Hi, we need a new toy for the web shop: a palm-sized robot figure that drives along a black line the child has drawn on white paper. The set is the robot plus the pen that draws the line. It's for age six and up, and we plan on 200,000 sets a year. With arms down the robot should stay within 85 mm high, 90 mm wide and 50 mm deep. The capped pen should be under 100 mm, and the whole set with batteries under 65 g.

It should follow lines 4 to 9 mm wide at 80 mm/s or more, and take bends of 40 mm radius. It must not stop dead where lines cross, and it has to run over sheets taped edge to edge. It runs on 6 V from ordinary replaceable batteries, for at least an hour a set. Kids will pose the arms, and they should stay where they're put, in any position. They'll also push the robot along by hand, lean on its head (say 50 N) and tug an arm by the hand (10 N, any direction). None of that should break it.

We sell online only, so most returns will be "broken on arrival" or "doesn't work". Batteries go in at the factory, and both robot and pen must work straight from the box after six months in a warehouse. Parcels sit in vans and damp garages, so allow for 0 to 50 °C and humid air. It has to pass EN 71-1, including the drop test, and EN IEC 62115, so a child can't get at the batteries without a tool. The pen cap has to meet ISO 11540. Buyers judge it from a close-up of the front, so keep joints and screws out of that view.

# The design

**1. What the brief turns into**

The robot weighs about 50 g, or 0.49 N. Five load cases matter:
- turning on paper
- a hand pushing it while the motors stand still
- 50 N on the head
- 10 N at a fist
- a fall from a table

The 65 g limit settles the batteries. Four AAA cells for 6 V weigh about 46 g. Lithium coin cells are light but can't feed two motors. Four alkaline LR44 cells in series weigh 8 g and give 6 V.

**2. Steering with two wheels and no steering gear**

One motor with a steered wheel would need a second actuator and a linkage. Two driven wheels, 32 mm apart, steer by stopping one. The middle of the robot then turns on a 16 mm radius, well inside the 40 mm bend.

Two crowned skids under the toes carry the front. They stand 30.2 mm ahead of the axle, and the centre of mass lies 22 mm behind them, so the wheels carry 22/30.2 = 73% of the weight. Two heel skids hang 0.5 mm clear of the paper, so they pass a taped joint. They stop the robot rearing at about 5° (0.5 mm over 6 mm).

**3. Seeing the line**

One sensor can only follow an edge, and loses its reference at a crossing. Two phototransistors straddle the line, 13.6 mm apart and 22 mm ahead of the axle. Their 3 mm packages leave 10.6 mm between them, so a 9 mm line fits.

A motor stops only when its own sensor is much darker than the other one. On a crossing both go dark, and both motors run on. Each sensor has a blue lamp beside it. A black ABS shield keeps direct lamp light out of the sensors. The wall between the wells ends level with the domes, so the lamp still lights the sensor's patch.

**4. Fitting 60 : 1 between the feet**

The inner hub faces are 27.4 mm apart. Two 12 mm motors with 4 mm shafts, end to end, need 32 mm. So the motors stand upright side by side, shafts down, and reach up into the waist.

A single-start worm drives 25 teeth, and a pinion of 10 drives a gear of 24. That makes 25 × 2.4 = 60. At 9,000 rpm the wheel turns at 150 rpm, and a 12 mm tyre gives 94 mm/s.

Pivoting is the hardest running case. The skids carry 0.13 N at 30 and 41 mm from the stopped wheel. With friction of 0.3 that is 1.4 N mm. Over the 32 mm track it takes 0.044 N at the driven tyre, or 0.27 N mm of torque. The motor gives 0.02 × 60 × 0.3 = 0.36 N mm running and 2 N mm stalled.

**5. A wheel that gives way to a child's hand**

The worm's lead angle is atan(0.94 / 10.05) = 5.4°. Plastic on greased plastic won't turn back at that angle, so a pushed wheel would load the teeth directly. Each hub therefore runs loose on its axle. Two acetal prongs drive it through 18 notches and click over at about 8 N mm, an estimate to be tested. That is 1.3 N at the tyre and four times the stall torque. The pinion then sees 8 / 3.6 = 2.2 N, or roughly 2.2 / (1.8 × 0.3 × 0.3) = 14 MPa at the tooth root.

**6. Fifty newtons on the head**

With the hand over the middle of the head, each wheel takes 50 × 20.4 / 30.2 / 2 = 17 N. The wheel's centre is 3.6 mm from the middle of the outer bearing. The 1.5 mm steel axle sees 61 N mm / 0.33 mm³ = 185 MPa. Further back or to one side a wheel takes more: at 5 mm back and 10 mm aside up to 50 × 25.4 / 30.2 × 26 / 32 = 34 N, or 370 MPa unless the heel skids help. Drawn low-carbon wire yields at roughly 300 MPa and would bend. The axles are therefore of chromium steel, hardened and tempered to yield at 640 MPa or more. That costs a heat treatment but bears all 50 N on one wheel (50 × 3.6 / 0.33 = 545 MPa). Posts in the base stand over the outer bearings, so the thin gear covers don't carry this load as cantilevers. If the tyres flatten by 0.5 mm, the heel skids share it.

**7. A body that closes round its joints**

A left and right split would put a seam through the face. Front and back shells put it on the flanks, with all four screws driven from behind. The same closing movement traps both arm pegs and the grooved waist of the base.

A plain tight shoulder would vary too much between mouldings. A 5 × 1.5 mm rubber ring is squeezed by about 0.3 mm between ball and socket instead. The arm needs only about 0.0025 × 9.81 × 20 = 0.5 N mm to hold its pose. A 10 N sideways tug at the fist's tip puts 346 N mm on the hollow 5.1 mm peg, or 27 MPa. ABS bears about 40.

**8. Cells that stay in until someone fetches a screwdriver**

The cells lie in two troughs under a door with a tab and a captive M2 screw in a brass insert. A ribbon lifts them out. The slide switch breaks their plus, so the robot is packed switched off, in a tray that holds the lever. Insulating film tabs would keep the cells fresh too, but the robot wouldn't run until the buyer had pulled them. A MOSFET blocks reversed cells.

**9. A pen that keeps and breathes**

With its slanted face flat on the paper, the 5 mm chisel nib draws a line inside the 4 to 9 mm range. On its edge the line is thinner, so children must try it before the nib's shape is fixed. The cap seals on a thin lip of the nose that no mould seam crosses. Its air way opens under the clip, outside the seal.

**Making it at 200,000 a year**

- Shells, door, arms, base, sole and shield: injection-moulded ABS. Most walls are 1.2 to 1.5 mm with draft. The base needs slides for the ankles, saddle and waist groove.
- Visor: moulded black polycarbonate, heat-staked through the eye strip.
- Gear frame, covers, worms, wheel gears and clutches: moulded acetal, which is also the bearing.
- Compound gears and hubs: moulded PA6, so they run against a different plastic.
- Tyres: compression-moulded silicone, in a groove between two flanges.
- Axles: cold-headed chromium steel wire, knurled, hardened and tempered, then nickel plated.
- Contacts: stamped spring steel, barbed into the bay.
- Pen barrel, nose and cap: moulded polypropylene.
- Boards: FR4. The main board's regulator, comparator and MOSFETs aren't drawn.
- Bought: motors, cells, LEDs, sensors, switch, JST SH connectors, gear pins, rubber rings, screws, insert, ribbon, nib and reservoir.
- Tray: thermoformed PET, with a stop that holds the switch's lever at off. It isn't drawn yet.

**Assembly and service**

1. Press the worms on the motors and the wheel gears on the axles. Load both sides of the gear frame, grease it and screw on the covers. Add hubs with tyres, then clutches.
2. Set gear case, shield and main board on the sole and plug in the motors and the harness. Balance the lamps over white paper. Pass the harness up through the waist and screw the sole into the base.
3. Cement the arm halves and stretch on their rings. Press the contacts and, hot, the insert into the back shell and solder its leads. Fit the eye strip and visor in the front shell and stake them. Lay in the waist and both arms, and plug in harness and battery leads.
4. Close the back with four screws. Load ribbon, cells and door, switch the robot off and lay it in its tray.
5. Fill, weld and cap the pen.

The harness has 40 mm to spare, so the chassis can be drawn out and unplugged. No wire crosses a moving joint.

**Check against the brief**

- Size: met, at 76 high, 78 wide and 44 mm deep (limits 85, 90 and 50). Pen: met, at about 84 mm of 100.
- Mass: 54 g estimated, under the 65 g allowed; to be weighed.
- Yearly volume: the processes suit 200,000 sets, but mould cavities and assembly time are still to be worked out.
- Speed: met by calculation on a straight, 94 mm/s. In a 40 mm bend only the outer wheel keeps that pace, and the middle does about 94 × 40 / 56 = 67 mm/s. Faster gears would leave little torque for pivoting, so we ask the buyer: must 80 mm/s hold in bends too? If so, it needs about 50 : 1 and a stronger motor.
- Line width, 40 mm bends and taped joints: the geometry allows them; to be tested.
- Crossings: it doesn't stop, but it can leave the line at a crossing or a sharp branch. That is still open: try crossings at all angles, and change the sensor spacing or the comparator circuit if it strays.
- 6 V: met, 4 × 1.5 V. One hour: 0.13 Ah / 0.047 A = 2.8 h on paper, but small cells give less at this drain; to be tested. Should they fall short, the main board needs a switching regulator.
- Pushing by hand: clutch torque to be tested.
- 50 N on the head: by calculation the hardened axle holds, even with all 50 N on one wheel. That case, and the hubs, gear covers, posts, waist and sole, are to be tested.
- Arms: holding a pose is to be tested, since the ring's friction isn't worked out. For a sideways 10 N tug the peg has a margin of 1.5 on paper, and slightly less aslant, but its root is a sharp corner on a 1.5 mm wall and its halves are cemented, so the root needs a fillet, and peg and seats are to be tested. Around 15 N sideways at the fist would reach the peg's limit.
- 0 to 50 °C and humid air: PA6 swells and the worm mesh has little play left; to be tested.
- Six months' storage: cap seal provided, and the robot is packed switched off, so that it needs only its switch to run from the box; to be tested.
- EN 71-1, EN IEC 62115 and ISO 11540: designed for; to be tested. The fall isn't worked out yet, above all whether the door's tab and the shells' screw bosses hold.
- Clean front: met for screws and for the shells' seam, which lies on the flanks. Missed for the narrow gaps round visor, shoulders and waist, which still show. Separate mouldings need that play. May these gaps show in the close-up? That is for the buyer to say. This answer and the one on speed in bends hold up the release.

One more point stays unsolved: the lamp balance can't be reached once the base is closed, and its adjuster isn't in the model yet. Either the sole gets a hole for it, or each closed robot must prove itself on a line before packing.

design.py (build123d, millimetres) builds the pieces and their assembly, and ends with product, the parts list, where each made piece names the folder of its shop programs. Its other words: bodies: what moves as one, the first standing still; joins: how the copies of a body hold; joints: a tree, each at 0 in the pose drawn; holds_by: the pair that keeps a setting, or hand, or load; flexible: thin and springy; couples: gears, screws, belts and cables; rolls: how it runs on the floor; cables: drawn only; order: each copy with the way it comes from, and how far; show: about six seconds of the product at work; set: formed after fitting; along: threaded on before the wire is fixed; beside: lies by the product; yearly: how many are made in a year; spec: the ratings, loads, sizes and flows of such a product; turn: leaves its place by turning; drives: what moves each axis. Part 1 of 2:

FILE: design.py
"""Line-following toy robot, with the marker that draws its track. It faces -y; its own left is +x."""

import math
from bisect import bisect
from functools import cache
from itertools import accumulate

from build123d import *


# Moulding
WALL = 1.5  # torso, arms and base
THIN = 1.2  # floors, ribs, door and sole
DRAFT, RIB_DRAFT, SKIN_DRAFT = 1, 0.6, 2
GAP = 0.2  # between mouldings
LEAD_IN = 0.3  # at the mouth of a bore
GATE_RECESS, GATE_RING = 0.3, (1.3, 2.5)  # for the stub of a gear's gate: depth, inner and outer radius
LINE_W, LINE_DEPTH, PAST_SEAM = 0.6, 0.4, 0.6  # V-shaped panel lines, and how far they run on past the seam
LIP_H, LIP_SET_IN, LIP_PLAY = 0.8, 1.1, 0.15  # lip of the front shell

# Tapping screws 1.7 x 6
PILOT_D, PILOT_L, CLEAR_D, BOSS_D, WELL_D = 1.35, 6, 1.9, 4.0, 3.6
SCREW_D, SCREW_L, SCREW_HEAD = 1.7, 6, (3.2, 1.4)

# Torso: rows of z, half width, depth from the seam, fullness
TORSO = [(16.7, 1.6, 5.0, 3.2), (17.0, 3.6, 7.8, 3.4), (17.9, 6.0, 9.6, 3.5), (19.7, 8.8, 10.9, 3.4), (21.6, 11.7, 11.8, 3.2),
         (24.2, 16.1, 12.8, 2.9), (26.4, 18.3, 13.4, 2.7), (30.6, 20.2, 14.3, 2.6), (36.3, 21.9, 15.1, 2.6), (44.0, 22.8, 15.5, 2.6),
         (48.4, 22.5, 15.4, 2.6), (52.2, 21.8, 15.1, 2.7), (56.0, 20.9, 14.6, 2.8), (60.4, 19.8, 13.8, 2.9), (62.2, 18.9, 13.2, 2.9),
         (63.4, 17.3, 12.2, 2.8), (64.1, 14.4, 10.6, 2.7), (64.5, 10.0, 7.5, 2.6)]
BADGE_Z, BADGE_R, RING_R = 44.2, 6.0, 8.8
BADGE_Y, RING_Y, HOLLOW_Y = -14.3, -15.4, -14.0
DISC_X, DISC_Z, DISC_R, DISC_Y = 8.2, 37.2, 3.0, -15.3
DISC_SLOT, DISC_SLOT_ANGLE = (4.1, 1.0), 52
YOKE_R, YOKE_Z, YOKE_SIDE_Z = 12.1, 48.5, 48.0
BELLY_LINE = [(19.1, 48.0), (19.1, 41.6), (18.6, 41.1), (17.6, 36.3), (17.9, 35.7), (15.8, 30.7), (10.5, 28.9)]
BELLY_Z = 23.8
SHELL_SCREWS, BOSS_Y = [(11, 58), (13.2, 30.5)], -4  # x, z on each side; where post meets boss

# Head
HEAD, HEAD_Z = (15.0, 10.5, 8.3), 67.7  # half axes
BUMP, BUMP_X, BUMP_Z = (2.0, 4.0, 2.0), 8.9, 73.2
VISOR, VISOR_Z, VISOR_SILL = (10.6, 5.2), 68.1, 64.6
VISOR_SUNK, VISOR_SEAT_Y, VISOR_BEVEL_Y = 0.5, -5.2, -6.5
EYE_X, EYE_Z = 6.65, 68.2
STAKE_X, STAKE_D, STAKE_HEAD = 2.2, 1.6, (2.8, 0.6)
STRIP, STRIP_Y = (19, 7), VISOR_SEAT_Y + THIN  # eye strip
TONGUE, HARNESS_SOCKET, CELL_SOCKET = (13, 9.2), (-2.95, -6.3), (3.45, -6.3)  # it reaches down into the chest with two sockets

# Cell bay for four AG13 (IEC LR44, 11.6 x 5.4) in series, two in each trough
CELL_D, CELL_H = 11.6, 5.4
BAY_X, BAY_Z, BAY_FLOOR_Y, TROUGH = 6.6, 43, 1.6, (12, 13.2)
POLE_MARK, POLE_Z = (2.2, 0.6), 4.5  # sunk bars that show which way round the cells go
DOOR, DOOR_R, DOOR_SEAT_Y = (28.4, 19.2), 3, 11.6
DOOR_SCREW_Z, DOOR_EAR_R, DOOR_TAB = 55.6, 3.5, (6, 1.6)
INSERT_D, INSERT_L = 3, 4  # the hole that the M2 heat-set insert is sold for; its knurls, which stand proud and melt in, are left off
DOOR_SCREW, DOOR_WAIST, DOOR_HOLE_D = (2, 5), (1.4, 2.2), 1.8  # M2 captive screw: it is turned through the door's hole once, and stays on its waist
CONTACT_T, CONTACT, TAG, TAG_HOLE_D = 0.2, (11.2, 6.6), (3.8, 2.2), 0.9
BARB = (-THIN - 0.1, 0.3, 1.0)  # on each edge of a tag, behind the floor: place, height, length
FINGER_W, FINGER_ROOT, FINGER_SLOT, FINGER_R = 3.2, 9.8, 0.5, 0.8
FINGER_L, FINGER_TIP, FINGER_ANGLE, TIP_ANGLE = 6.9, 0.7, 9, 40
FINGER_FREE = 7  # degrees further than it sits; the finger and the plate's two legs spring together
CONTACT_Z = TROUGH[1] / 2  # from the bay's middle to the back of a contact
TAG_Y, TAG_Z = BAY_FLOOR_Y + TAG[1] / 2 - TAG[0], (BAY_Z - CONTACT_Z, BAY_Z + CONTACT_Z)  # of the tags' holes; the leads below, the link above
RIBBON_W, RIBBON_T, RIBBON_TAIL = 6, 0.1, 12  # it pulls the cells out
CELL_Y = BAY_FLOOR_Y + RIBBON_T + CELL_D / 2

# Arms, about the middle of the shoulder ball: rows of z, inner x, outer x, front y, fullness
SHOULDER_X, SHOULDER_Z, BALL_R, BALL_FLAT = 22.4, 55.4, 6.3, 4.0
BALL_RING_R = 3.7
UPPER_ARM = [(-17.0, 3.7, 11.4, -3.9, 2), (-13.3, 3.3, 11.0, -3.8, 2), (-10.4, 2.8, 10.1, -3.6, 2), (-7.6, 2.3, 8.9, -3.3, 2),
             (-4.5, 1.3, 7.1, -3.0, 2), (-1.0, -0.8, 4.9, -2.8, 2)]
FOREARM = [(-32.2, 9.0, 12.4, -1.6, 2), (-31.7, 6.8, 13.5, -3.1, 2), (-30.6, 5.0, 14.5, -4.4, 2), (-29.2, 3.7, 15.4, -5.4, 2),
           (-26.3, 2.2, 16.4, -6.5, 2), (-23.4, 1.4, 16.6, -7.0, 2), (-20.5, 1.3, 16.0, -7.0, 2), (-17.6, 1.8, 14.8, -6.3, 2),
           (-15.2, 2.6, 13.1, -5.2, 2), (-13.9, 3.1, 11.8, -4.4, 2)]
FIST, FIST_R = (7.9, -29.3), 5.3
WRIST, WRIST_R = (4.2, -36.2), 9.1  # the arc at which the forearm ends over the fist
ELBOW_TAB = [(5.2, -14.4), (9.9, -14.4), (8.8, -12.2), (6.3, -12.2)]
PLATE_LINE = [(10.5, -13.4), (11.9, -16.2), (12.7, -19.4), (14.6, -21.7), (14.6, -25.5), (13.8, -28.2), (12.1, -30.1), (11.3, -30.9)]
DIMPLES, DIMPLE_D = [(13.1, -22.1), (12.8, -24.8)], 1.2
PEG_D, PEG_BORE, PEG_FLANGE_D, SEAT_L = 5.1, 2, 7, 2.4  # bearing of the shoulder
O_RING, O_RING_X, SQUEEZE = (5, 1.5), -4.45, 0.3  # friction ring between ball and socket; it is stretched on the peg
RING_ROOM_R, RING_RAMP = 4.4, (0.4, 1.5)  # its room, whose floor falls away to the seam: by how much, over what length
PEG_FLANGE_X = -(BALL_FLAT + GAP + SEAT_L + 0.03)  # the ring draws the flange up to the seat
ARM_PINS, ARM_PIN_D = [(0.8, 0), (9, -21.5)], 1.4

# Base: rows of z, inner x, outer x, front y, back y, fullness
SOLE_Z = 1.5
SOLE_TOP = SOLE_Z + THIN
LEG = [(0.5, 3.0, 22.4, -13.6, 20.1, 3.1), (6.0, 3.5, 22.1, -13.1, 19.8, 3.1), (12.3, 4.4, 21.3, -12.2, 18.2, 2.9), (17.4, 5.6, 20.0, -10.5, 14.8, 2.7),
       (20.3, 6.6, 18.8, -9.0, 11.8, 2.7), (23.0, 8.0, 17.3, -7.0, 8.2, 2.7), (24.6, 9.5, 15.9, -4.8, 5.2, 2.7)]
FOOT = [(0.5, 3.9, 23.1, -24.3, 4.0, 3.0), (4.0, 4.0, 22.9, -24.0, 3.5, 3.0), (6.5, 4.0, 22.5, -23.2, 3.0, 3.0), (8.5, 4.1, 21.9, -21.8, 2.5, 3.0),
        (10.5, 4.1, 21.0, -19.0, 2.0, 3.0), (12.2, 4.3, 19.7, -15.4, 1.5, 3.0), (13.3, 4.8, 17.7, -12.2, 1.0, 3.0), (14.4, 6.2, 14.0, -7.6, 0.5, 3.0)]
INSTEP = 0.4  # the feet are squarer on the inside than on the outside
HIP = [(18.1, -2), (17.2, 12.4), (8.0, 20.6), (-7.2, 20.6), (-9.7, 12.2), (-19.6, 9.9), (-20.1, -2)]  # y, z: seat, web, bridge
HIP_X, BRIDGE_R, BLEND_R = 11, 5, 0.8
ANKLE, ANKLE_TILT, ANKLE_R, ANKLE_CAP_R, ANKLE_H = (21.4, 3.5, 10.7), 9, 5.2, 3.6, 2.1
TOE_CAP_AT, TOE_CAP = (12.4, -12.0), (5.6, 9.0)
LEG_LINE = [(14.3, -5.0), (15.5, -8.4), (16.7, -11.6)]
NECK, NECK_FLANGE = (23.4, 11.6), 1.3  # the waist that the shells close on
SHELF_Z = 24.2
NECK_TOP = SHELF_Z + 2 * THIN
SOLE_SCREW, SOLE_STOPS = (14.5, -4.2), [(12, -21), (12, 17)]
SKID, SKID_R, SKID_CROWN = (12, -20.4), 1.8, 0.3  # under the toes, 22 ahead of the centre of mass, which is 31 high
HEEL_SKID, HEEL_LIFT, SOLE_HEEL_Y = (11.2, 15.8), 0.5, 17.8  # clear of the paper and of a taped joint: it can rear by 5 degrees at most

# Drive, 60 : 1 on each side
MODULE, PRESSURE_ANGLE, BACKLASH, DEDENDUM, ROOT_R = 0.3, 20, 0.04, 1.35, 0.09
WORM_PITCH_D, WORM_L, WORM_WHEEL_TEETH, PINION_TEETH, WHEEL_TEETH = 3.2, 4.8, 25, 10, 24
WORM_BACKLASH = 0.05  # comes off the worm's thread: it crosses straight teeth at a slant, and their PA6 swells in damp air
SHIFT, WHEEL_ADDENDUM = 0.35, 1.04  # contact ratio 1.45, and 1.2 with both shafts pushed apart in their bearings
SPUR_CENTRES = MODULE * (PINION_TEETH + WHEEL_TEETH) / 2
LEAD = math.pi * MODULE
MOTOR_D, MOTOR_L, SHAFT_D, SHAFT_L, NOSE_D = 6, 12, 0.8, 4, 2.2  # 0612 coreless motor
MOTOR_LEAD_Y, LEAD_SLOT_W, MOTOR_NIP = 1.2, 1.2, 0.09
WORM_BORE = (SHAFT_D + GAP, SHAFT_D - 0.08)  # round, and between the three flats that crush on the shaft
MOTOR_X, MOTOR_Z, WORM_Z = 4.2, 12.8, 6.6  # the motor's axis lies in the joint of frame and cover
TYRE_D, TYRE_W, TYRE_EDGE, RIM_D, WHEEL_X = 12, 3, 0.6, 9, 16
PIN_D, PIN_L, PIN_X = 1, 8, 1.3
AXLE_D, AXLE_L, AXLE_X, AXLE_CHAMFER = 1.5, 18, 0.8, 0.3
COLLAR_D, COLLAR_T, COLLAR_EDGE = 2.6, 0.6, 0.2  # of the axle: the wheel gear is pressed up to it, and it takes the thrust
PLAY, GEAR_PLAY, TIGHT = 0.1, 0.08, 0.04  # end play; running and press fits, on the diameter
PIN = ((WORM_PITCH_D + MODULE * WORM_WHEEL_TEETH) / 2 + 0.05, 8.6)  # y, z
AXLE = (PIN[0] + math.sqrt(SPUR_CENTRES ** 2 - (PIN[1] - TYRE_D / 2) ** 2), TYRE_D / 2)
GEAR_FACE, WHEEL_GEAR_X, COLLAR_X, GEAR_END_X = 1.6, 5.6, 7.4, 7.6
GEAR_X = MOTOR_X - GEAR_FACE / 2
PIN_BOSS_X = GEAR_X - GAP  # the compound gear's thrust face on the frame
AXLE_BOSS_X = PIN_BOSS_X - 0.3  # set back, since that gear's teeth pass over it
CASE_WALL, GEAR_ROOMS = 1.0, [(PIN, 4.35), (AXLE, 4.1)]
MOTOR_TOP = MOTOR_Z + MOTOR_L + PLAY
CASE_Y, CASE_TOP = MOTOR_D / 2 + THIN, MOTOR_TOP + THIN
COVER_X = GEAR_END_X + PLAY + THIN
CASE_SCREW, CASE_EAR_X = (11.4, 12.6), 6.3
CASE_PIN, CASE_PIN_D = (-1.6, 4.4), 1.2  # with the gear pin, it locates a cover
CASE_PEGS, CASE_PEG_D = [-2.4, 1.6], 1.8
BEARING_R, BEARING_L, BEARING_POST = 2.05, 2.2, (11.9, AXLE[0])  # a cover's bearing, and the base's post that a hand's weight comes down on it by
HUB_FLANGE = (10.2, 0.8)  # one on each side of the tyre
HUB_X = WHEEL_X - TYRE_W / 2 - HUB_FLANGE[1]

# Slip clutch in each wheel: it clicks over at about 8 N mm, four times what the motor gives and under half of what the teeth bear
NOTCHES, NOTCH_R = 18, (3.25, 3.6)  # inside the hub's rim: crest and root
CLUTCH_X, CLUTCH_BOSS_R, PRONG, PRONG_R = 17, 1.55, (0.8, 1.2), 3.1  # a prong's thickness and width, and its outer face
DETENT_R, DETENT_L, DETENT_AT = 0.45, 1, 3.03
CLUTCH_BORE_L = AXLE_X + AXLE_L - CLUTCH_X
CLUTCH_L, PRONG_TIP = CLUTCH_BORE_L + 0.6, HUB_X + THIN + GAP - CLUTCH_X

# Main board with the optics and the switch underneath
BOARD_Z, BOARD_T = 7.5, 0.8
BOARD_X, BOARD_FRONT, BOARD_BACK, WING_X, WING_BACK = 18, -16.2, -4.5, 9.4, 3.2
OPTIC_X, LAMP_Y, DETECTOR_Y = 6.8, -7.3, -12.2
BOARD_POSTS = [(OPTIC_X + 2, -15.2), (1.9, -5.6)]
LED_D, LED_L, LED_FLANGE, LED_PITCH = 3, 5.2, (3.8, 1), 2.54  # 3 mm (T-1) package
LEAD_HOLE_D, WIRE_D = 0.9, 0.6
SOCKET_AT = (13.7, 0.5)  # on each wing: the harness on the left, the motors on the right
SH_PITCH, SH_DEPTH, SH_HEIGHT, SH_MATED, SH_OFFSET = 1, 2.9, 4.25, 6.3, 0.45  # JST SH, top entry; the body lies that far from the middle of its pads
SH_NOSE = (1.9, 3)  # the part of a plug that goes in: thickness, length
SWITCH_Y, SWITCH, LEVER, SWITCH_TRAVEL, SWITCH_PITCH = -10, (8.5, 3.7, 3.5), (2, 1.5, 3), 2, 2.5
OPTIC_Y, OPTIC_PITCH, SHIELD_NOSE = (LAMP_Y + DETECTOR_Y) / 2, LAMP_Y - DETECTOR_Y, 5.1

# Marker, along z from the mouth of the cap
BARREL_L, BARREL_R, TAIL_R, MARKER_WALL = 52, 4.55, 3.9, 1.0
CAP = [(4.85, 0), (4.8, 10), (4.55, 18), (3.8, 26), (2.6, 33)]  # r, z
CAP_SLANT, CAP_END_Z, CAP_PLATE = 33, 29.6, (9.4, 6.6, 1.6)
CLIP_Y, CLIP_W, CLIP_T, CLIP_END_Z, CLIP_BEND_R = 6.0, 3.6, 1.3, 5, 2.5
CAP_SEAT_R, PLUG_L, NOSE_L, NECK_Z = 3.8, 3, 13.5, 11  # from NECK_Z on, the nose is a thin lip
SEAL_R, SEAL_Z, SEAL_TIGHT, SEAL_LIP = 3.55, 12.3, 0.14, 0.75  # the land in the cap that the lip seals in
MELT, MELT_L = 0.2, 1.2  # shear joint of the spin weld: what melts on each side, over what length
PIP, PIP_Z, PIP_R = 0.14, 1.8, 1.2  # three pips in the cap snap into a groove of the nose
VENT_Y, VENT_Z = 3.45, (5.5, 10)  # air way of 6 mm2, to ISO 11540: in at the mouth, out under the clip
NIB_D, NIB_L, NIB_SLANT, NIB_SHANK = 5, 20.5, 25, (3, 5)  # chisel nib for a line 5 wide
BREATHER_W = 1.2  # two grooves beside the nib, inside the cap's seal, through which the barrel breathes
RESERVOIR, NIB_SUNK = (5.4, 52), 4  # the reservoir stands in the tail, and the nib's shank is stuck into it
MARKER_AT, MARKER_HEADING, MARKER_ROLL = (30.5, -28), 37, 32


# ---------------------------------------------------------------- planes, places and sculpted bodies

UP, DOWN, FRONT, BACK, LEFT, RIGHT = (0, 0, 1), (0, 0, -1), (0, -1, 0), (0, 1, 0), (1, 0, 0), (-1, 0, 0)


def across(y):
    """A sketch plane in x and z at that y; it looks to the front."""
    return Plane.XZ.offset(-y)


def along(x):
    """A sketch plane in y and z at that x; it looks to +x."""
    return Plane.YZ.offset(x)


def level(z):
    return Plane.XY.offset(z)


def both(*places):
    """Places on the left, each with its twin on the right."""
    return [(way * x, *rest) for x, *rest in places for way in (1, -1)]


def lead_in(d, plane):
    """The cutter of the chamfer at the mouth of a bore. The plane lies in the mouth, and looks into the bore."""
    return Solid.make_cone(d / 2 + LEAD_IN, d / 2 - LEAD_IN, 2 * LEAD_IN, plane)


def panel_line(body, line, way):
    """The cutter of a V-groove in a body's skin. The line is drawn inside the body, and thrown out that way."""
    skin = body.faces().sort_by(SortBy.AREA)[-1]
    runs = Wire.combine(skin.intersect(Shell.extrude(line.wire(), Vector(way) * 30)).edges(), 1e-3).sort_by(SortBy.LENGTH)[-1].order_edges()
    counts = [math.ceil(run.length / 2) for run in runs]
    stops, sections = [*(run @ (k / count) for run, count in zip(runs, counts) for k in range(count)), runs[-1] @ 1], []
    for before, at, after in zip([stops[0], *stops], stops, [*stops[1:], stops[-1]]):
        out = skin.normal_at(at)
        side = out.cross(after - before).normalized() * LINE_W
        sections.append(Wire.make_polygon([at - out * LINE_DEPTH, at + out * LINE_DEPTH + side, at + out * LINE_DEPTH - side]))
    flanks = [face for last, count in zip(accumulate(counts), counts) for face in Shell.make_loft(sections[last - count:last + 1]).faces()]
    return Solid(Shell([Face(sections[0]), *flanks, Face(sections[-1])]))


def outline_of(body, plane):
    """The face in which a plane cuts a body, for a sketch on that plane."""
    return [plane.to_local_coords(face) for face in (body.solid() & Face.make_rect(200, 200, plane)).faces()]


def inset(rows, wall):
    """The rows of the surface that lies one wall further in."""
    out, signs = [], (1, -1, 1, -1)
    for before, row, after in zip([rows[0], *rows], rows, [*rows[1:], rows[-1]]):
        closing = sum(s * (b - a) for s, a, b in zip(signs, before[1:4], after[1:4])) / 3
        lean = math.atan2(closing, after[0] - before[0])
        out.append((row[0] - wall * math.sin(lean), *(v + s * wall * math.cos(lean) for s, v in zip(signs, row[1:-1])), row[-1]))
    return out


def even(rows, count):
    """Rows at even steps, on smooth curves that pass through the given ones and never overshoot them."""
    steps = [math.hypot(b[0] - a[0], max(abs(v - u) for u, v in zip(a[1:-1], b[1:-1]))) for a, b in zip(rows, rows[1:])]
    rates = [[(v - u) / h for u, v in zip(a, b)] for a, b, h in zip(rows, rows[1:], steps)]
    slopes = [rates[0], *([2 * p * q / (p + q) if p * q > 0 else 0 for p, q in zip(a, b)] for a, b in zip(rates, rates[1:])), rates[-1]]
    run, out = [0, *accumulate(steps)], []
    for s in (run[-1] * i / (count - 1) for i in range(count)):
        k = min(bisect(run, s), len(steps)) - 1
        t, h = (s - run[k]) / steps[k], steps[k]
        out.append([(1 + 2 * t) * (1 - t) ** 2 * a + t * (1 - t) ** 2 * h * p + t * t * (3 - 2 * t) * b + t * t * (t - 1) * h * q
                    for a, b, p, q in zip(rows[k], rows[k + 1], slopes[k], slopes[k + 1])])
    return out


def oval(degrees, fullness):
    """A point of the unit oval: fullness 2 is a circle, more is squarer."""
    c, s = math.cos(math.radians(degrees)), math.sin(math.radians(degrees))
    r = (abs(c) ** fullness + abs(s) ** fullness) ** (-1 / fullness)
    return r * c, r * s


def front_half(rows, wall=0.0, count=14):
    """The front half of a body that is parted at y = 0. It has draft from there, and runs on a little past the parting."""
    sections, lean = [], math.tan(math.radians(SKIN_DRAFT))
    for z, x0, x1, y0, fullness in even(inset(rows, wall), count):
        bow = [(1, -0.25), *(oval(a, fullness) for a in range(0, 181, 15)), (-1, -0.25)]
        points = [((x0 + x1) / 2 + ((x1 - x0) / 2 + lean * y0 * v) * u, y0 * v, z) for u, v in bow]
        sections.append(Wire([Edge.make_spline(points, parameters=list(range(len(points)))), Edge.make_line(points[-1], points[0])]))
    return Solid.make_loft(sections)


def upright(rows, wall=0.0, seam=180, instep=0.0, count=12):
    """A body that tapers upward. Its seam lies at that angle, where another body hides it."""
    sections = []
    for z, x0, x1, y0, y1, fullness in even(inset(rows, wall), count):
        ring = [oval(a, fullness * (1 + instep) ** -math.cos(math.radians(a))) for a in range(seam, seam + 360, 15)]
        points = [((x0 + x1 + (x1 - x0) * u) / 2, (y0 + y1 + (y1 - y0) * v) / 2, z) for u, v in ring]
        sections.append(Wire([Edge.make_spline(points, periodic=True, parameters=list(range(len(points) + 1)))]))
    return Solid.make_loft(sections)


def ellipsoid(half_axes, at, wall=0.0):
    """An ellipsoid at x, z. Its middle lies just past the parting, which gives it draft there."""
    a, b, c = (v - wall for v in half_axes)
    ball = Solid.make_sphere(1, Plane((0, 0, 0), x_dir=(0, 0, -1), z_dir=(0, 1, 0)))
    return ball.transform_geometry(Matrix([[a, 0, 0, at[0]], [0, b + GAP, 0, GAP], [0, 0, c, at[1]], [0, 0, 0, 1]]))


def behind(shape):
    """The twin of a front half, behind the parting."""
    return shape.mirror(Plane.XZ)


# ---------------------------------------------------------------- torso and head

TORSO_ROWS = [(z, -half, half, -depth, fullness) for z, half, depth, fullness in TORSO]


@cache
def torso(wall=0.0):
    return front_half(TORSO_ROWS, wall, count=36)


@cache
def head(wall=0.0):
    return ellipsoid(HEAD, (0, HEAD_Z), wall)


def body_skin(lines):
    """Torso and head in one, from the seam to the front, with these panel lines."""
    with BuildPart() as skin:
        add(torso())
        for line in lines:
            add(panel_line(torso(), line, FRONT), mode=Mode.SUBTRACT)
        add(head())
        add([ellipsoid(BUMP, at) for at in both((BUMP_X, BUMP_Z))])
        split(bisect_by=Plane.XZ)
    return skin.part


@cache
def body_room():
    """The room in a shell, less the blocks behind the shoulders and the shelf that holds the waist"""
    with BuildPart() as room:
        add(torso(WALL))
        add(head(WALL))
        with BuildSketch(across(0)):
            with Locations(both((SHOULDER_X, SHOULDER_Z))):
                Circle(BALL_R + GAP + THIN)
            Rectangle(2 * (SHOULDER_X - BALL_FLAT - GAP - SEAT_L), 200, mode=Mode.SUBTRACT)
        extrude(amount=16, taper=-RIB_DRAFT, mode=Mode.SUBTRACT)
        with BuildSketch(across(0)):
            with Locations((0, SHELF_Z + THIN)):
                Rectangle(40, 10, align=(Align.CENTER, Align.MAX))
            with Locations((0, SHELF_Z)):
                Rectangle(NECK[0] - 4, 10, align=(Align.CENTER, Align.MAX), mode=Mode.SUBTRACT)
        extrude(amount=16, taper=-RIB_DRAFT, mode=Mode.SUBTRACT)
    return room.part


def ball_profile(radius, flat):
    """Half the outline of a shoulder ball, whose inner side is cut off by a shallow cone."""
    edge = flat - 0.2
    with BuildSketch() as profile:
        with BuildLine():
            corner = (-edge, math.sqrt(radius ** 2 - edge ** 2))
            ThreePointArc((radius, 0), (0, radius), corner)
            Polyline(corner, (-flat, 0), (radius, 0))
        make_face()
    return profile.sketch


@cache
def shell_openings():
    """Shoulder sockets with their half-round seats and the rooms of the friction rings, and the notch for the waist."""
    floor = O_RING_X - (O_RING[1] - SQUEEZE) / 2
    with BuildPart() as openings:
        with BuildSketch(Plane((SHOULDER_X, 0, SHOULDER_Z))):
            add(ball_profile(BALL_R + GAP, BALL_FLAT + GAP))
            Rectangle(BALL_FLAT + GAP + SEAT_L + 0.5, (PEG_D + GAP) / 2, align=(Align.MAX, Align.MIN))
            Rectangle(-floor, RING_ROOM_R, align=(Align.MAX, Align.MIN))
        revolve(axis=Axis((0, 0, SHOULDER_Z), (1, 0, 0)))
        add(lead_in(PEG_D + GAP, Plane((SHOULDER_X + floor, 0, SHOULDER_Z), z_dir=RIGHT)))
        with BuildSketch(Plane((SHOULDER_X + floor, 0, SHOULDER_Z))):  # the ramp that squeezes the ring as a shell closes on it
            Polygon((-RING_RAMP[0], 0), (RING_RAMP[0], -2 * RING_RAMP[1]), (RING_RAMP[0], 2 * RING_RAMP[1]), align=None)
        extrude(amount=RING_ROOM_R - GAP, both=True)
        mirror(about=Plane.YZ)
        with BuildSketch(level(NECK_TOP)):
            SlotOverall(NECK[0] + GAP, NECK[1] + GAP)
        extrude(amount=-14)
    return openings.part


def lip_outline(set_in, longer=0.0):
    """What the lip encloses: it runs round the head and down both flanks"""
    with BuildSketch() as outline:
        for body, low, high in ((torso(set_in), 27, 46.5), (head(set_in), 65.5, 80)):
            with BuildSketch():
                add(outline_of(body, Plane.XZ))
                with Locations((0, (low + high) / 2)):
                    Rectangle(60, high - low + 2 * longer, mode=Mode.INTERSECT)
    return outline.sketch


def visor_window(gap=0.0, flare_from=None):
    """The oval recess of the visor, or the bevel round it. Both end on a sill just above the chest."""
    start, slope = (VISOR_SEAT_Y, math.tan(math.radians(DRAFT))) if flare_from is None else (flare_from, 1)
    with BuildPart() as window:
        for deeper in (0, 6):
            with BuildSketch(across(start - deeper)):
                with Locations((0, VISOR_Z)):
                    Ellipse(VISOR[1] - gap + slope * deeper, VISOR[0] - gap + slope * deeper, rotation=-90)
        loft()
        split(bisect_by=Plane((0, VISOR_SEAT_Y, VISOR_SILL + gap * (flare_from is None))).rotated((DRAFT, 0, 0)))
    return window.part


def make_front_shell():
    foot = math.sqrt(YOKE_R ** 2 - (YOKE_Z - BADGE_Z) ** 2)
    with BuildLine(across(PAST_SEAM)) as yoke:
        Line((foot, YOKE_Z), (24, YOKE_SIDE_Z))
        mirror(about=Plane.YZ)
        ThreePointArc((-foot, YOKE_Z), (0, BADGE_Z + YOKE_R), (foot, YOKE_Z))
    with BuildLine(across(PAST_SEAM)) as belly:
        Polyline(BELLY_LINE)
        mirror(about=Plane.YZ)
        ThreePointArc(BELLY_LINE[-1], (0, BELLY_Z), both(BELLY_LINE[-1])[1])
    with BuildPart() as shell:
        add(body_skin([yoke, belly]))
        # bevelled hollow with the rounded ring and the badge's field
        with BuildSketch(level(BADGE_Z)):
            with BuildLine():
                Polyline((0, BADGE_Y), (0, HOLLOW_Y - 3), (RING_R + 3.5, HOLLOW_Y - 3), (RING_R, HOLLOW_Y))
                Spline((RING_R, HOLLOW_Y), (RING_R - 0.6, RING_Y + 0.5), (BADGE_R + 1.0, RING_Y), (BADGE_R + 0.1, RING_Y + 0.5))
                Polyline((BADGE_R + 0.1, RING_Y + 0.5), (BADGE_R, BADGE_Y), (0, BADGE_Y))
            make_face()
        revolve(axis=Axis((0, 0, BADGE_Z), (0, 1, 0)), mode=Mode.SUBTRACT)
        # two slotted discs, each in a bevelled hollow
        with BuildSketch(across(HOLLOW_Y + 0.1)):
            with Locations(both((DISC_X, DISC_Z))):
                Circle(DISC_R + 0.15)
        extrude(amount=3, taper=-30, mode=Mode.SUBTRACT)
        with BuildPart() as discs:
            with BuildSketch(across(HOLLOW_Y + 0.3)):
                with Locations(both((DISC_X, DISC_Z))):
                    Circle(DISC_R)
            extrude(amount=HOLLOW_Y + 0.3 - DISC_Y, taper=SKIN_DRAFT)
            fillet(discs.edges().group_by(Axis.Y)[0], 0.7)
            with BuildSketch(across(DISC_Y)):
                for at, way in zip(both((DISC_X, DISC_Z)), (1, -1)):
                    with Locations(at):
                        SlotOverall(*DISC_SLOT, rotation=way * DISC_SLOT_ANGLE)
            extrude(amount=-0.5, taper=30, mode=Mode.SUBTRACT)
        add(visor_window(), mode=Mode.SUBTRACT)
        add(visor_window(GAP, flare_from=VISOR_BEVEL_Y + GAP), mode=Mode.SUBTRACT)
        with BuildSketch(Plane.XZ):
            add(lip_outline(LIP_SET_IN))
        extrude(amount=-LIP_H)
        # the inside
        with BuildPart(mode=Mode.SUBTRACT):
            add(body_room())
            with BuildSketch(across(STRIP_Y)):  # floor behind the visor
                with Locations((0, VISOR_SILL - WALL - 0.4)):
                    Rectangle(2 * HEAD[0], 2 * HEAD[2], align=(Align.CENTER, Align.MIN))
            extrude(amount=10, taper=-DRAFT, mode=Mode.SUBTRACT)
            with BuildSketch(across(HOLLOW_Y + THIN)):  # pad behind the ring
                with Locations((0, BADGE_Z)):
                    Circle(RING_R + 0.6)
            extrude(amount=2, taper=-50, mode=Mode.SUBTRACT)
            with BuildSketch(across(BOSS_Y)):
                with Locations(both(*SHELL_SCREWS)):
                    Circle(BOSS_D / 2)
            extrude(amount=12, taper=-RIB_DRAFT, mode=Mode.SUBTRACT)
        with BuildSketch(across(BOSS_Y)):
            with Locations(both(*SHELL_SCREWS)):
                Circle(PILOT_D / 2)
        extrude(amount=PILOT_L, taper=RIB_DRAFT, mode=Mode.SUBTRACT)
        with BuildSketch(across(STRIP_Y)):  # holes for the eyes and the visor's studs
            with Locations(both((EYE_X, EYE_Z))):
                Circle(LED_FLANGE[0] / 2 + 0.15)
            with Locations(both((STAKE_X, EYE_Z))):
                Circle(STAKE_D / 2 + 0.05)
        extrude(amount=THIN + 0.5, mode=Mode.SUBTRACT)
        add(shell_openings(), mode=Mode.SUBTRACT)
    return shell.part


def door_outline(wider=0.0):
    """The battery door with the ear for its screw"""
    with BuildSketch() as outline:
        with Locations((0, BAY_Z)):
            RectangleRounded(DOOR[0] + 2 * wider, DOOR[1] + 2 * wider, DOOR_R + wider)
        with Locations((0, DOOR_SCREW_Z - 3)):
            SlotCenterToCenter(6, 2 * (DOOR_EAR_R + wider), rotation=90)
    return outline.sketch


def troughs(wider=0.0):
    """The two cell troughs, from their floor out through the back"""
    with BuildPart() as bay:
        with BuildSketch(across(BAY_FLOOR_Y - wider)):
            with Locations((BAY_X, BAY_Z)):
                Rectangle(TROUGH[0] + 2 * wider, TROUGH[1] + 2 * wider)
        extrude(amount=-(DOOR_SEAT_Y - BAY_FLOOR_Y + wider + (0 if wider else 1)), taper=-RIB_DRAFT)
        fillet(bay.edges().group_by(Axis.Y)[0].filter_by(Axis.Z), 2.5 + wider)
        mirror(about=Plane.YZ)
    return bay.part


def tab_window():
    """The window under the back's skin that the door's tab hooks into"""
    with BuildPart() as window:
        with BuildSketch(across(DOOR_SEAT_Y + THIN + 0.1)):
            with Locations((0, BAY_Z - DOOR[1] / 2)):
                Rectangle(DOOR_TAB[0] + 2 * GAP, DOOR_TAB[1] + 0.6, align=(Align.CENTER, Align.MAX))
        extrude(amount=2 * THIN + 0.6, taper=-3)
    return window.part


def make_back_shell():
    """The back with the cell bay and four screw wells"""
    with BuildLine(across(PAST_SEAM)) as yoke:
        Line(*both((24, YOKE_SIDE_Z)))
    ledge = DOOR_SEAT_Y - THIN
    with BuildPart() as shell:
        add(behind(body_skin([yoke])))
        with BuildPart(mode=Mode.SUBTRACT):
            add(behind(body_room()))
            with BuildSketch(Plane.XZ):  # rebate for the front's lip
                add(lip_outline(LIP_SET_IN - LIP_PLAY, longer=GAP))
            extrude(amount=-(LIP_H + LIP_PLAY))
            with BuildSketch(across(ledge)):
                add(door_outline(GAP + THIN))
            extrude(amount=-6, mode=Mode.SUBTRACT)
            add(troughs(THIN), mode=Mode.SUBTRACT)
            with BuildSketch(across(DOOR_SEAT_Y - INSERT_L - 1)):
                with Locations((0, DOOR_SCREW_Z)):
                    Circle(INSERT_D)
            extrude(amount=-INSERT_L, taper=-DRAFT, mode=Mode.SUBTRACT)
        with BuildPart():  # posts that reach across to the front's bosses
            with BuildSketch(across(BOSS_Y)):
                with Locations(both(*SHELL_SCREWS)):
                    Circle(WELL_D / 2 + 1)
            extrude(amount=-20, taper=-RIB_DRAFT)
            with BuildPart(mode=Mode.INTERSECT):
                add(behind(torso(WALL / 2)))
                with Locations((0, BOSS_Y, BAY_Z)):
                    Box(36, 10, 40)
        with BuildSketch(across(BOSS_Y + THIN)):
            with Locations(both(*SHELL_SCREWS)):
                Circle(WELL_D / 2)
        extrude(amount=-20, taper=-RIB_DRAFT, mode=Mode.SUBTRACT)
        with BuildSketch(across(BOSS_Y)):
            with Locations(both(*SHELL_SCREWS)):
                Circle(CLEAR_D / 2)
        extrude(amount=-THIN, mode=Mode.SUBTRACT)
        # door seat, troughs, slots for the contacts' tags, hole for the insert
        with BuildSketch(across(DOOR_SEAT_Y)):
            add(door_outline(GAP))
        extrude(amount=-6, taper=-DRAFT, mode=Mode.SUBTRACT)
        add(troughs(), mode=Mode.SUBTRACT)
        add(tab_window(), mode=Mode.SUBTRACT)
        with BuildSketch(across(BAY_FLOOR_Y)):
            with Locations((0, BAY_Z)), GridLocations(2 * BAY_X, 2 * CONTACT_Z - CONTACT_T - GAP, 2, 2):
                Rectangle(TAG[1] - TIGHT, CONTACT_T + GAP)
        extrude(amount=THIN, mode=Mode.SUBTRACT)
        with BuildSketch(across(BAY_FLOOR_Y)):  # a plus and a minus in each trough's floor
            with Locations((0, BAY_Z)), GridLocations(2 * BAY_X, 2 * POLE_Z, 2, 2):
                Rectangle(*POLE_MARK)
            with Locations([(way * BAY_X, BAY_Z - way * POLE_Z) for way in (1, -1)]):
                Rectangle(*POLE_MARK, rotation=90)
        extrude(amount=GAP, mode=Mode.SUBTRACT)
        with BuildSketch(across(DOOR_SEAT_Y)):
            with Locations((0, DOOR_SCREW_Z)):
                Circle(INSERT_D / 2)
        extrude(amount=INSERT_L, taper=RIB_DRAFT, mode=Mode.SUBTRACT)
        with BuildSketch(across(DOOR_SEAT_Y - INSERT_L)):  # the insert stops on this step
            with Locations((0, DOOR_SCREW_Z)):
                Circle(DOOR_SCREW[0] / 2 + GAP)
        extrude(amount=1, mode=Mode.SUBTRACT)
        add(shell_openings(), mode=Mode.SUBTRACT)
    return shell.part


def make_battery_door():
    """A piece of the back's skin on a flat rim, with a tab below and a sunk M2 screw above"""
    with BuildPart() as door:
        with BuildSketch(across(DOOR_SEAT_Y)):
            add(door_outline())
        extrude(amount=-6, taper=DRAFT)
        add(behind(torso()), mode=Mode.INTERSECT)
        with BuildPart(mode=Mode.SUBTRACT):
            with BuildSketch(across(DOOR_SEAT_Y)):
                with Locations((0, BAY_Z)):
                    RectangleRounded(DOOR[0] - 2 * THIN, DOOR[1] - 2 * THIN, DOOR_R + 1)
            extrude(amount=-6, taper=DRAFT)
            add(behind(torso(THIN)), mode=Mode.INTERSECT)
            with BuildSketch(across(CELL_Y + CELL_D / 2 + RIBBON_T + PLAY)):  # ribs that keep the cells down
                with Locations(both((BAY_X, BAY_Z))):
                    Rectangle(1, 2 * CELL_H)
            extrude(amount=-3, mode=Mode.SUBTRACT)
        with BuildSketch(across(DOOR_SEAT_Y)):
            with Locations((0, BAY_Z - DOOR[1] / 2 + 0.5)):
                Rectangle(DOOR_TAB[0], DOOR_TAB[1] + 0.5, align=(Align.CENTER, Align.MAX))
        extrude(amount=-THIN)
        with BuildSketch(across(DOOR_SEAT_Y + THIN)):
            with Locations((0, DOOR_SCREW_Z)):
                Circle(2.2)
        extrude(amount=-4, taper=-DRAFT, mode=Mode.SUBTRACT)
        with BuildSketch(across(DOOR_SEAT_Y)):
            with Locations((0, DOOR_SCREW_Z)):
                Circle(DOOR_HOLE_D / 2)
        extrude(amount=-THIN, mode=Mode.SUBTRACT)
    return door.part


def make_visor(staked=True):
    """A dark dome with two eye holes. Its two studs pass the head's floor and the eye strip, and are staked behind them."""
    grip = STRIP_Y + BOARD_T
    with BuildPart() as visor:
        add(head(VISOR_SUNK))
        add(visor_window(GAP / 2), mode=Mode.INTERSECT)
        with BuildPart(mode=Mode.SUBTRACT):
            add(head(VISOR_SUNK + THIN))
            add(visor_window(THIN).moved(Pos(0, 0.5, 0)), mode=Mode.INTERSECT)
        with BuildSketch(across(grip)):
            with Locations(both((STAKE_X, EYE_Z))):
                Circle(STAKE_D / 2)
        extrude(amount=grip + HEAD[1] - VISOR_SUNK - 0.8)
        with BuildSketch(across(grip)):
            with Locations(both((STAKE_X, EYE_Z))):
                Circle((STAKE_HEAD[0] if staked else STAKE_D) / 2)
        extrude(amount=-STAKE_HEAD[1] * (1 if staked else (STAKE_HEAD[0] / STAKE_D) ** 2))
        with BuildSketch(across(VISOR_SEAT_Y)):
            with Locations(both((EYE_X, EYE_Z))):
                Circle(LED_D / 2 + 0.08)
        extrude(amount=6, mode=Mode.SUBTRACT)
    return visor.part


# ---------------------------------------------------------------- arms: alike front and back, so one pair of halves serves both sides

def forearm(wall=0.0):
    with BuildPart() as body:
        add(front_half(FOREARM, wall))
        with BuildSketch(Plane((WRIST[0], 0, WRIST[1]))):
            with BuildLine():
                rim = ThreePointArc((WRIST_R + wall, 3), (WRIST_R + wall + 0.3, -4), (WRIST_R + wall + 1.6, -7.5))
                Polyline(rim @ 1, (0, -7.5), (0, 3), rim @ 0)
            make_face()
        revolve(axis=Axis((WRIST[0], 0, WRIST[1]), (0, 1, 0)), mode=Mode.SUBTRACT)
    return body.part


def ball_and_fist(wall=0.0):
    with BuildPart() as balls:
        with BuildSketch():
            add(ball_profile(BALL_R - wall, BALL_FLAT - wall))
        revolve(axis=Axis.X)
        with Locations((FIST[0], 0, FIST[1])):
            Sphere(FIST_R - wall, rotation=(90, 0, 90))
    return balls.part


@cache
def arm_body(wall):
    """Shoulder ball, upper arm, forearm and fist, that far under the skin."""
    with BuildPart() as body:
        add(forearm(wall))
        add(front_half(UPPER_ARM, wall, count=8))
        add(ball_and_fist(wall))
    return body.part


@cache
def arm_shell():
    """The front half of the left arm."""
    with BuildLine(across(PAST_SEAM)) as plate:
        Polyline(PLATE_LINE)
    skin = front_half(FOREARM)
    with BuildPart() as shell:
        add(forearm())
        add(panel_line(skin, plate, FRONT), mode=Mode.SUBTRACT)
        for x, z in DIMPLES:
            at, out = skin.find_intersection_points(Axis((x, 0, z), FRONT))[-1]
            with Locations(Plane(at + out * GAP, x_dir=out, z_dir=out.cross(Vector(UP)))):
                Sphere(DIMPLE_D / 2, rotation=(0, 90, 0), mode=Mode.SUBTRACT)
        add(front_half(UPPER_ARM, count=8))
        add(ball_and_fist())
        with BuildSketch():  # ring round the button on the shoulder
            with PolarLocations(BALL_R, 1, math.degrees(math.asin(BALL_RING_R / BALL_R)) - 90):
                Polygon((-LINE_DEPTH - 0.1, 0), (LINE_DEPTH, -LINE_W), (LINE_DEPTH, LINE_W), align=None)
        revolve(axis=Axis.Y, mode=Mode.SUBTRACT)
        with BuildPart():  # tab over the elbow
            with BuildSketch(across(-2.8)):
                Polygon(*ELBOW_TAB, align=None)
            extrude(amount=2, taper=8)
            add(front_half(UPPER_ARM, -0.5, count=8), mode=Mode.INTERSECT)
        with BuildSketch():  # hollow peg, whose flange has a lead-in for the seat
            Polygon((0, 0), (0, PEG_D / 2), (PEG_FLANGE_X, PEG_D / 2), (PEG_FLANGE_X, PEG_FLANGE_D / 2 - SQUEEZE), (PEG_FLANGE_X - SQUEEZE, PEG_FLANGE_D / 2),
                    (PEG_FLANGE_X - WALL, PEG_FLANGE_D / 2), (PEG_FLANGE_X - WALL, 0), align=None)
        revolve(axis=Axis.X)
        split(bisect_by=Plane.XZ)
        with BuildPart(mode=Mode.SUBTRACT):  # the room, less the posts of the locating pins
            add(arm_body(WALL))
            with BuildSketch(Plane.YZ):
                Circle(PEG_BORE / 2)
            extrude(amount=PEG_FLANGE_X)
            with BuildSketch(Plane.XZ):
                with Locations(ARM_PINS):
                    Circle(ARM_PIN_D / 2 + 1)
            extrude(amount=8, taper=-DRAFT, mode=Mode.SUBTRACT)
    return shell.part


def make_socket_half():
    """The arm half with two sockets."""
    with BuildPart() as half:
        add(arm_shell())
        with BuildSketch(Plane.XZ):
            with Locations(ARM_PINS):
                Circle((ARM_PIN_D + GAP) / 2)
        extrude(amount=3, mode=Mode.SUBTRACT)
    return half.part


def make_pin_half():
    """The arm half with two pins."""
    with BuildPart() as half:
        add(behind(arm_shell()))
        with BuildSketch(Plane.XZ):
            with Locations(ARM_PINS):
                Circle(ARM_PIN_D / 2)
        extrude(amount=2)
        chamfer(half.edges().group_by(Axis.Y)[0], 0.3)
    return half.part


# ---------------------------------------------------------------- base and sole

def saddle(below):
    """All that lies above the V between the legs, that far below the torso. It falls a little to front and back."""
    side = [(half, z) for z, _, half, _, _ in inset(TORSO_ROWS, -below)[1:6]]
    side.append((side[-1][0] + 7, side[-1][1] + 4.4))
    with BuildPart() as above:
        with BuildSketch(Plane.XZ) as outline:
            with BuildLine():
                vee = Spline(*[(-x, z) for x, z in side[::-1]], (0, TORSO[0][0] - below - 0.1), *side)
                Polyline(vee @ 1, (side[-1][0], 35), (-side[-1][0], 35), vee @ 0)
            make_face()
        for way in (1, -1):
            extrude(outline.sketch, amount=50, dir=(0, way, -math.tan(math.radians(DRAFT))))
    return above.part


@cache
def leg(wall=0.0):
    return upright(LEG, wall)


@cache
def foot(wall=0.0):
    return upright(FOOT, wall, seam=90, instep=INSTEP)


def hip(wall=0.0):
    """The bridge between the feet, the web between the legs and the seat behind them."""
    with BuildPart() as body:
        with BuildSketch(Plane.YZ) as profile:
            Polygon(*HIP, align=None)
            fillet([v for v in profile.vertices() if v.Y > SOLE_Z and abs(v.X) > HIP_X], BRIDGE_R)
            if wall:
                offset(amount=-wall, kind=Kind.INTERSECTION)
        extrude(amount=HIP_X, both=True)
    return body.part


@cache
def base_body(wall):
    """Legs, feet and hip, that far under the skin."""
    with BuildPart() as body:
        add(leg(wall))
        add(foot(wall))
        mirror(about=Plane.YZ)
        add(hip(wall))
    return body.part

def make_base():
    with BuildLine(level(SOLE_TOP)) as toe_cap:
        EllipticalCenterArc(TOE_CAP_AT, *TOE_CAP, 168, arc_size=195)
    with BuildLine(level(SOLE_TOP)) as leg_line:
        ThreePointArc(LEG_LINE)
    with BuildPart() as base:
        for body, line in ((leg(), leg_line), (foot(), toe_cap)):
            with BuildPart():
                add(body)
                add(panel_line(body, line, UP), mode=Mode.SUBTRACT)
        ankle = Plane(ANKLE).rotated((0, -ANKLE_TILT, 0))
        with BuildSketch(ankle) as boss:  # stepped boss on the ankle
            Polygon((-1, 0), (ANKLE_H, 0), (ANKLE_H, ANKLE_CAP_R), (ANKLE_H - 1.3, ANKLE_CAP_R + 1), (ANKLE_H - 1.4, ANKLE_R), (-1, ANKLE_R + 0.4), align=None)
            fillet(boss.vertices().sort_by(Axis.Y)[2], 1.6)
            fillet(boss.vertices().sort_by(Axis.Y)[-2], 0.4)
        revolve(axis=Axis(ANKLE, ankle.x_dir))
        mirror(about=Plane.YZ)
        add(hip())
        split(bisect_by=level(SOLE_Z))
        add(saddle(GAP), mode=Mode.SUBTRACT)
        # blends where the bridge and the web run into feet and legs
        front = base.faces().filter_by(lambda face: abs(face.center().X) < GAP and face.center().Y < HIP[3][0])
        fillet(front.edges().filter_by(GeomType.BSPLINE).filter_by(lambda edge: abs(edge.center().X) > LEG[0][1]), BLEND_R)
        # the waist, with the groove that the shells' shelves close in
        with BuildSketch(level(NECK_TOP)):
            SlotOverall(*NECK)
        extrude(amount=TORSO[0][0] - 1 - NECK_TOP)
        with BuildPart():
            with BuildSketch(level(NECK_TOP)):
                SlotOverall(NECK[0] + 2 * NECK_FLANGE, NECK[1] + 2 * NECK_FLANGE)
            extrude(amount=-THIN)
            with BuildSketch(level(SHELF_Z - GAP)):
                RectangleRounded(NECK[0] - NECK[1], NECK[1] + 2 * NECK_FLANGE, 1)
            extrude(amount=-THIN)
            with BuildSketch(Plane.XZ) as shelf:
                with Locations((0, SHELF_Z + THIN / 2)):
                    Rectangle(40, THIN)
            extrude(shelf.sketch, amount=10, both=True, taper=-RIB_DRAFT, mode=Mode.SUBTRACT)
        # the inside
        with BuildPart(mode=Mode.SUBTRACT):
            add(base_body(WALL))
            add(saddle(GAP + WALL), mode=Mode.SUBTRACT)
            with BuildSketch(level(NECK_TOP)):
                SlotOverall(NECK[0] - 2 * THIN, NECK[1] - 2 * THIN)
            extrude(amount=-14, taper=-RIB_DRAFT)
            with BuildSketch(level(BOARD_Z + BOARD_T)):  # screw bosses, and pins that back the board round the switch
                with Locations(both(SOLE_SCREW)):
                    Circle(BOSS_D / 2 - 0.1)
                with Locations(both(*BOARD_POSTS)):
                    Circle(0.8)
            extrude(amount=16, taper=-RIB_DRAFT, mode=Mode.SUBTRACT)
            with BuildSketch(level(SOLE_TOP)):  # ribs on which the sole stops
                with Locations(both(*SOLE_STOPS)):
                    Rectangle(THIN, 4)
            extrude(amount=14, taper=-RIB_DRAFT, mode=Mode.SUBTRACT)
            with BuildSketch(level(AXLE[1] + BEARING_R)):  # posts over the axles' bearings
                with Locations(both(BEARING_POST)):
                    Circle(THIN)
            extrude(amount=16, taper=-RIB_DRAFT, mode=Mode.SUBTRACT)
            with BuildSketch(level(CASE_SCREW[1] + BOSS_D / 2)):  # pad that rests on the gear frame
                with Locations((0, CASE_SCREW[0])):
                    Circle(1.5)
            extrude(amount=1, taper=-10, mode=Mode.SUBTRACT)
        with BuildSketch(level(BOARD_Z + BOARD_T)):
            with Locations(both(SOLE_SCREW)):
                Circle(PILOT_D / 2)
        extrude(amount=PILOT_L, taper=RIB_DRAFT, mode=Mode.SUBTRACT)
    return base.part


def make_sole():
    """The floor of the base, with four skids, wheel slots, light windows and the switch's slot"""
    belly = math.sqrt((GEAR_ROOMS[1][1] + CASE_WALL) ** 2 - (AXLE[1] - SOLE_TOP) ** 2) + GAP
    with BuildPart() as sole:
        with BuildSketch(level(SOLE_TOP)):
            add(outline_of(base_body(WALL + GAP), level(SOLE_TOP)))
            with Locations(both((HUB_X - 0.5 + 5, AXLE[0]))):
                RectangleRounded(10, TYRE_D - 0.8, 0.8, mode=Mode.SUBTRACT)
            with Locations((0, AXLE[0])):
                RectangleRounded(2 * (COVER_X + GAP), 2 * belly, 0.4, mode=Mode.SUBTRACT)
            with Locations(both((OPTIC_X, OPTIC_Y))):
                SlotCenterToCenter(OPTIC_PITCH, SHIELD_NOSE + GAP, rotation=90, mode=Mode.SUBTRACT)
            with Locations((0, SWITCH_Y)):
                RectangleRounded(LEVER[1] + 1, LEVER[0] + SWITCH_TRAVEL + 1, 0.5, mode=Mode.SUBTRACT)
            with Locations([(0, y) for y in CASE_PEGS]):
                Circle((CASE_PEG_D - TIGHT) / 2, mode=Mode.SUBTRACT)
            with Locations((0, SOLE_HEEL_Y)):  # flats for the gate
                Rectangle(50, 5, align=(Align.CENTER, Align.MIN), mode=Mode.SUBTRACT)
        extrude(amount=-THIN)
        for x, y, lift in both((*SKID, 0), (*HEEL_SKID, HEEL_LIFT)):  # their flat crowns ride over the edge of a sheet
            with BuildSketch(along(x)) as skid:
                with BuildLine():
                    crown = TangentArc((y, lift), (y + SKID_R - 0.2, lift + SKID_CROWN), tangent=(1, 0))
                    Polyline(crown @ 1, (y + SKID_R, SOLE_Z), (y, SOLE_Z), crown @ 0)
                make_face()
                fillet(skid.vertices().sort_by(Axis.Y)[1], 0.5)
            revolve(axis=Axis((x, y, 0), UP))
        with BuildSketch(level(BOARD_Z)):  # screw wells, on which the board lies
            with Locations(both(SOLE_SCREW)):
                Circle(WELL_D / 2 + 1)
        extrude(amount=SOLE_TOP - BOARD_Z, taper=-DRAFT)
        with BuildSketch(level(BOARD_Z)):  # posts under the sockets
            with Locations(both((SOCKET_AT[0], SOCKET_AT[1] + THIN))):
                Circle(0.9)
        extrude(amount=SOLE_TOP - BOARD_Z, taper=-DRAFT)
        with BuildSketch(level(SOLE_TOP)):  # ribs beside the gear case
            with Locations(both((COVER_X + 2.2, AXLE[0] - 1.5))):
                Rectangle(1, 12)
        extrude(amount=1, taper=DRAFT)
        with BuildSketch(level(BOARD_Z - THIN)):
            with Locations(both(SOLE_SCREW)):
                Circle(WELL_D / 2)
        extrude(amount=-BOARD_Z, taper=-DRAFT, mode=Mode.SUBTRACT)
        with Locations(both((*SOLE_SCREW, BOARD_Z))):
            Hole(CLEAR_D / 2, THIN)
    return sole.part


def make_light_shield():
    """Black wells round lamps and detectors, on a web that the switch's lever passes"""
    with BuildPart() as shield:
        with BuildSketch(level(BOARD_Z)):
            with Locations(both((OPTIC_X, OPTIC_Y))):
                SlotCenterToCenter(OPTIC_PITCH, SHIELD_NOSE + 0.6, rotation=90)
        extrude(amount=SOLE_TOP - BOARD_Z, taper=-RIB_DRAFT)
        with BuildSketch(level(SOLE_TOP)):
            with Locations((0, OPTIC_Y)):
                Rectangle(2 * OPTIC_X, SWITCH[0])
            with Locations((0, SWITCH_Y)):
                RectangleRounded(LEVER[1] + 1, LEVER[0] + SWITCH_TRAVEL + 1, 0.5, mode=Mode.SUBTRACT)
        extrude(amount=1)
        with BuildSketch(level(SOLE_TOP)):
            with Locations(both((OPTIC_X, OPTIC_Y))):
                SlotCenterToCenter(OPTIC_PITCH, SHIELD_NOSE, rotation=90)
        extrude(amount=-THIN)
        for d, floor in ((LED_D + GAP, SOLE_Z), (LED_FLANGE[0] + GAP, BOARD_Z - LED_FLANGE[1] - PLAY)):
            with BuildSketch(level(floor)):
                with Locations(both((OPTIC_X, LAMP_Y), (OPTIC_X, DETECTOR_Y))):
                    Circle(d / 2)
            extrude(amount=BOARD_Z, taper=-RIB_DRAFT, mode=Mode.SUBTRACT)
        with BuildSketch(level(BOARD_Z - LED_L)):  # the wall between the wells ends level with the domes, so that the lamp lights the detector's patch
            with Locations(both((OPTIC_X, OPTIC_Y))):
                SlotCenterToCenter(OPTIC_PITCH, LED_D + GAP + 0.05, rotation=90)
        extrude(amount=-THIN, mode=Mode.SUBTRACT)
    return shield.part


# ---------------------------------------------------------------- gear case and drive

def case_ear():
    """The ear for a cover's screw, which runs down between the two gear rooms."""
    with BuildSketch() as ear:
        SlotCenterPoint(((CASE_SCREW[0] + AXLE[0] - 1) / 2, (CASE_SCREW[1] + PIN[1]) / 2), CASE_SCREW, BOSS_D)
    return ear.sketch


def motor_cradle():
    """The room of motor and worm: a seat for the can's face, a cradle that nips it, and a slot for its leads."""
    can = (MOTOR_D - MOTOR_NIP) / 2
    with BuildPart() as cradle:
        with BuildSketch(Plane.XZ.shift_origin((MOTOR_X, 0, 0))):
            Polygon((0, WORM_Z - 0.6), (can - 0.5, WORM_Z - 0.6), (can - 0.5, MOTOR_Z - CASE_WALL), (NOSE_D / 2 + 0.1, MOTOR_Z - CASE_WALL),
                    (NOSE_D / 2 + 0.1, MOTOR_Z), (can, MOTOR_Z), (can, MOTOR_TOP), (0, MOTOR_TOP), align=None)
        revolve(axis=Axis((MOTOR_X, 0, 0), (0, 0, 1)))
        with BuildSketch(level(MOTOR_TOP)):
            with Locations((MOTOR_X, 0)):
                SlotCenterToCenter(2 * MOTOR_LEAD_Y, LEAD_SLOT_W, rotation=90)
        extrude(amount=2 * THIN)
    return cradle.part


def make_gear_frame():
    """The middle of the gear case: half of each motor's cradle, and the inner bearings of pins and axles."""
    with BuildPart() as frame:
        with BuildSketch(Plane.YZ):
            with Locations((0, SOLE_TOP)):
                Rectangle(2 * CASE_Y, CASE_TOP - SOLE_TOP, align=(Align.CENTER, Align.MIN))
                Rectangle(AXLE[0], PIN[1] - SOLE_TOP, align=(Align.MIN, Align.MIN))
        extrude(amount=MOTOR_X, taper=RIB_DRAFT)
        for at, radius in GEAR_ROOMS:
            with BuildSketch(Plane.YZ):
                with Locations(at):
                    Circle(radius + CASE_WALL)
            extrude(amount=MOTOR_X, taper=RIB_DRAFT)
        with BuildSketch(Plane.YZ):
            add(case_ear())
        extrude(amount=MOTOR_X, taper=RIB_DRAFT)
        for at, radius in GEAR_ROOMS:
            with BuildSketch(along(MOTOR_X)):
                with Locations(at):
                    Circle(radius)
            extrude(amount=THIN / 2 - MOTOR_X, taper=RIB_DRAFT, mode=Mode.SUBTRACT)
        with BuildSketch(along(MOTOR_X)):  # pockets between the ribs of the cradle, and behind the worm
            with Locations((0, MOTOR_Z + MOTOR_L / 2)), GridLocations(0, 4, 1, 3):
                Rectangle(MOTOR_D + PLAY, 4 - THIN)
            with Locations((-0.3, MOTOR_Z - THIN)):
                Rectangle(MOTOR_D - 0.5, MOTOR_Z - THIN - WORM_Z + 0.3, align=(Align.CENTER, Align.MAX))
        extrude(amount=THIN / 2 - MOTOR_X, taper=RIB_DRAFT, mode=Mode.SUBTRACT)
        add(motor_cradle(), mode=Mode.SUBTRACT)
        for at, bore, end in ((PIN, PIN_D, PIN_BOSS_X), (AXLE, AXLE_D + GEAR_PLAY, AXLE_BOSS_X)):
            with BuildSketch(along(THIN / 2)):
                with Locations(at):
                    Circle(bore / 2 + CASE_WALL)
            extrude(amount=end - THIN / 2, taper=DRAFT)
        for at, bore, floor, mouth in ((PIN, PIN_D, PIN_X, PIN_BOSS_X), (AXLE, AXLE_D + GEAR_PLAY, AXLE_X - GAP, AXLE_BOSS_X),
                                       (CASE_SCREW, PILOT_D, 0, MOTOR_X), (CASE_PIN, CASE_PIN_D + GEAR_PLAY, MOTOR_X - 2.4, MOTOR_X)):
            with BuildSketch(along(floor)):
                with Locations(at):
                    Circle(bore / 2)
            extrude(amount=MOTOR_X, mode=Mode.SUBTRACT)
            add(lead_in(bore, Plane((mouth, *at), z_dir=RIGHT)), mode=Mode.SUBTRACT)
        mirror(about=Plane.YZ)
        with BuildSketch(level(SOLE_TOP + 0.5)):  # pegs for the sole
            with Locations([(0, y) for y in CASE_PEGS]):
                Circle(CASE_PEG_D / 2)
        extrude(amount=-(THIN + 0.5))
        chamfer(frame.edges(Select.LAST).filter_by_position(Axis.Z, 0, SOLE_Z + GAP), 0.3)
    return frame.part
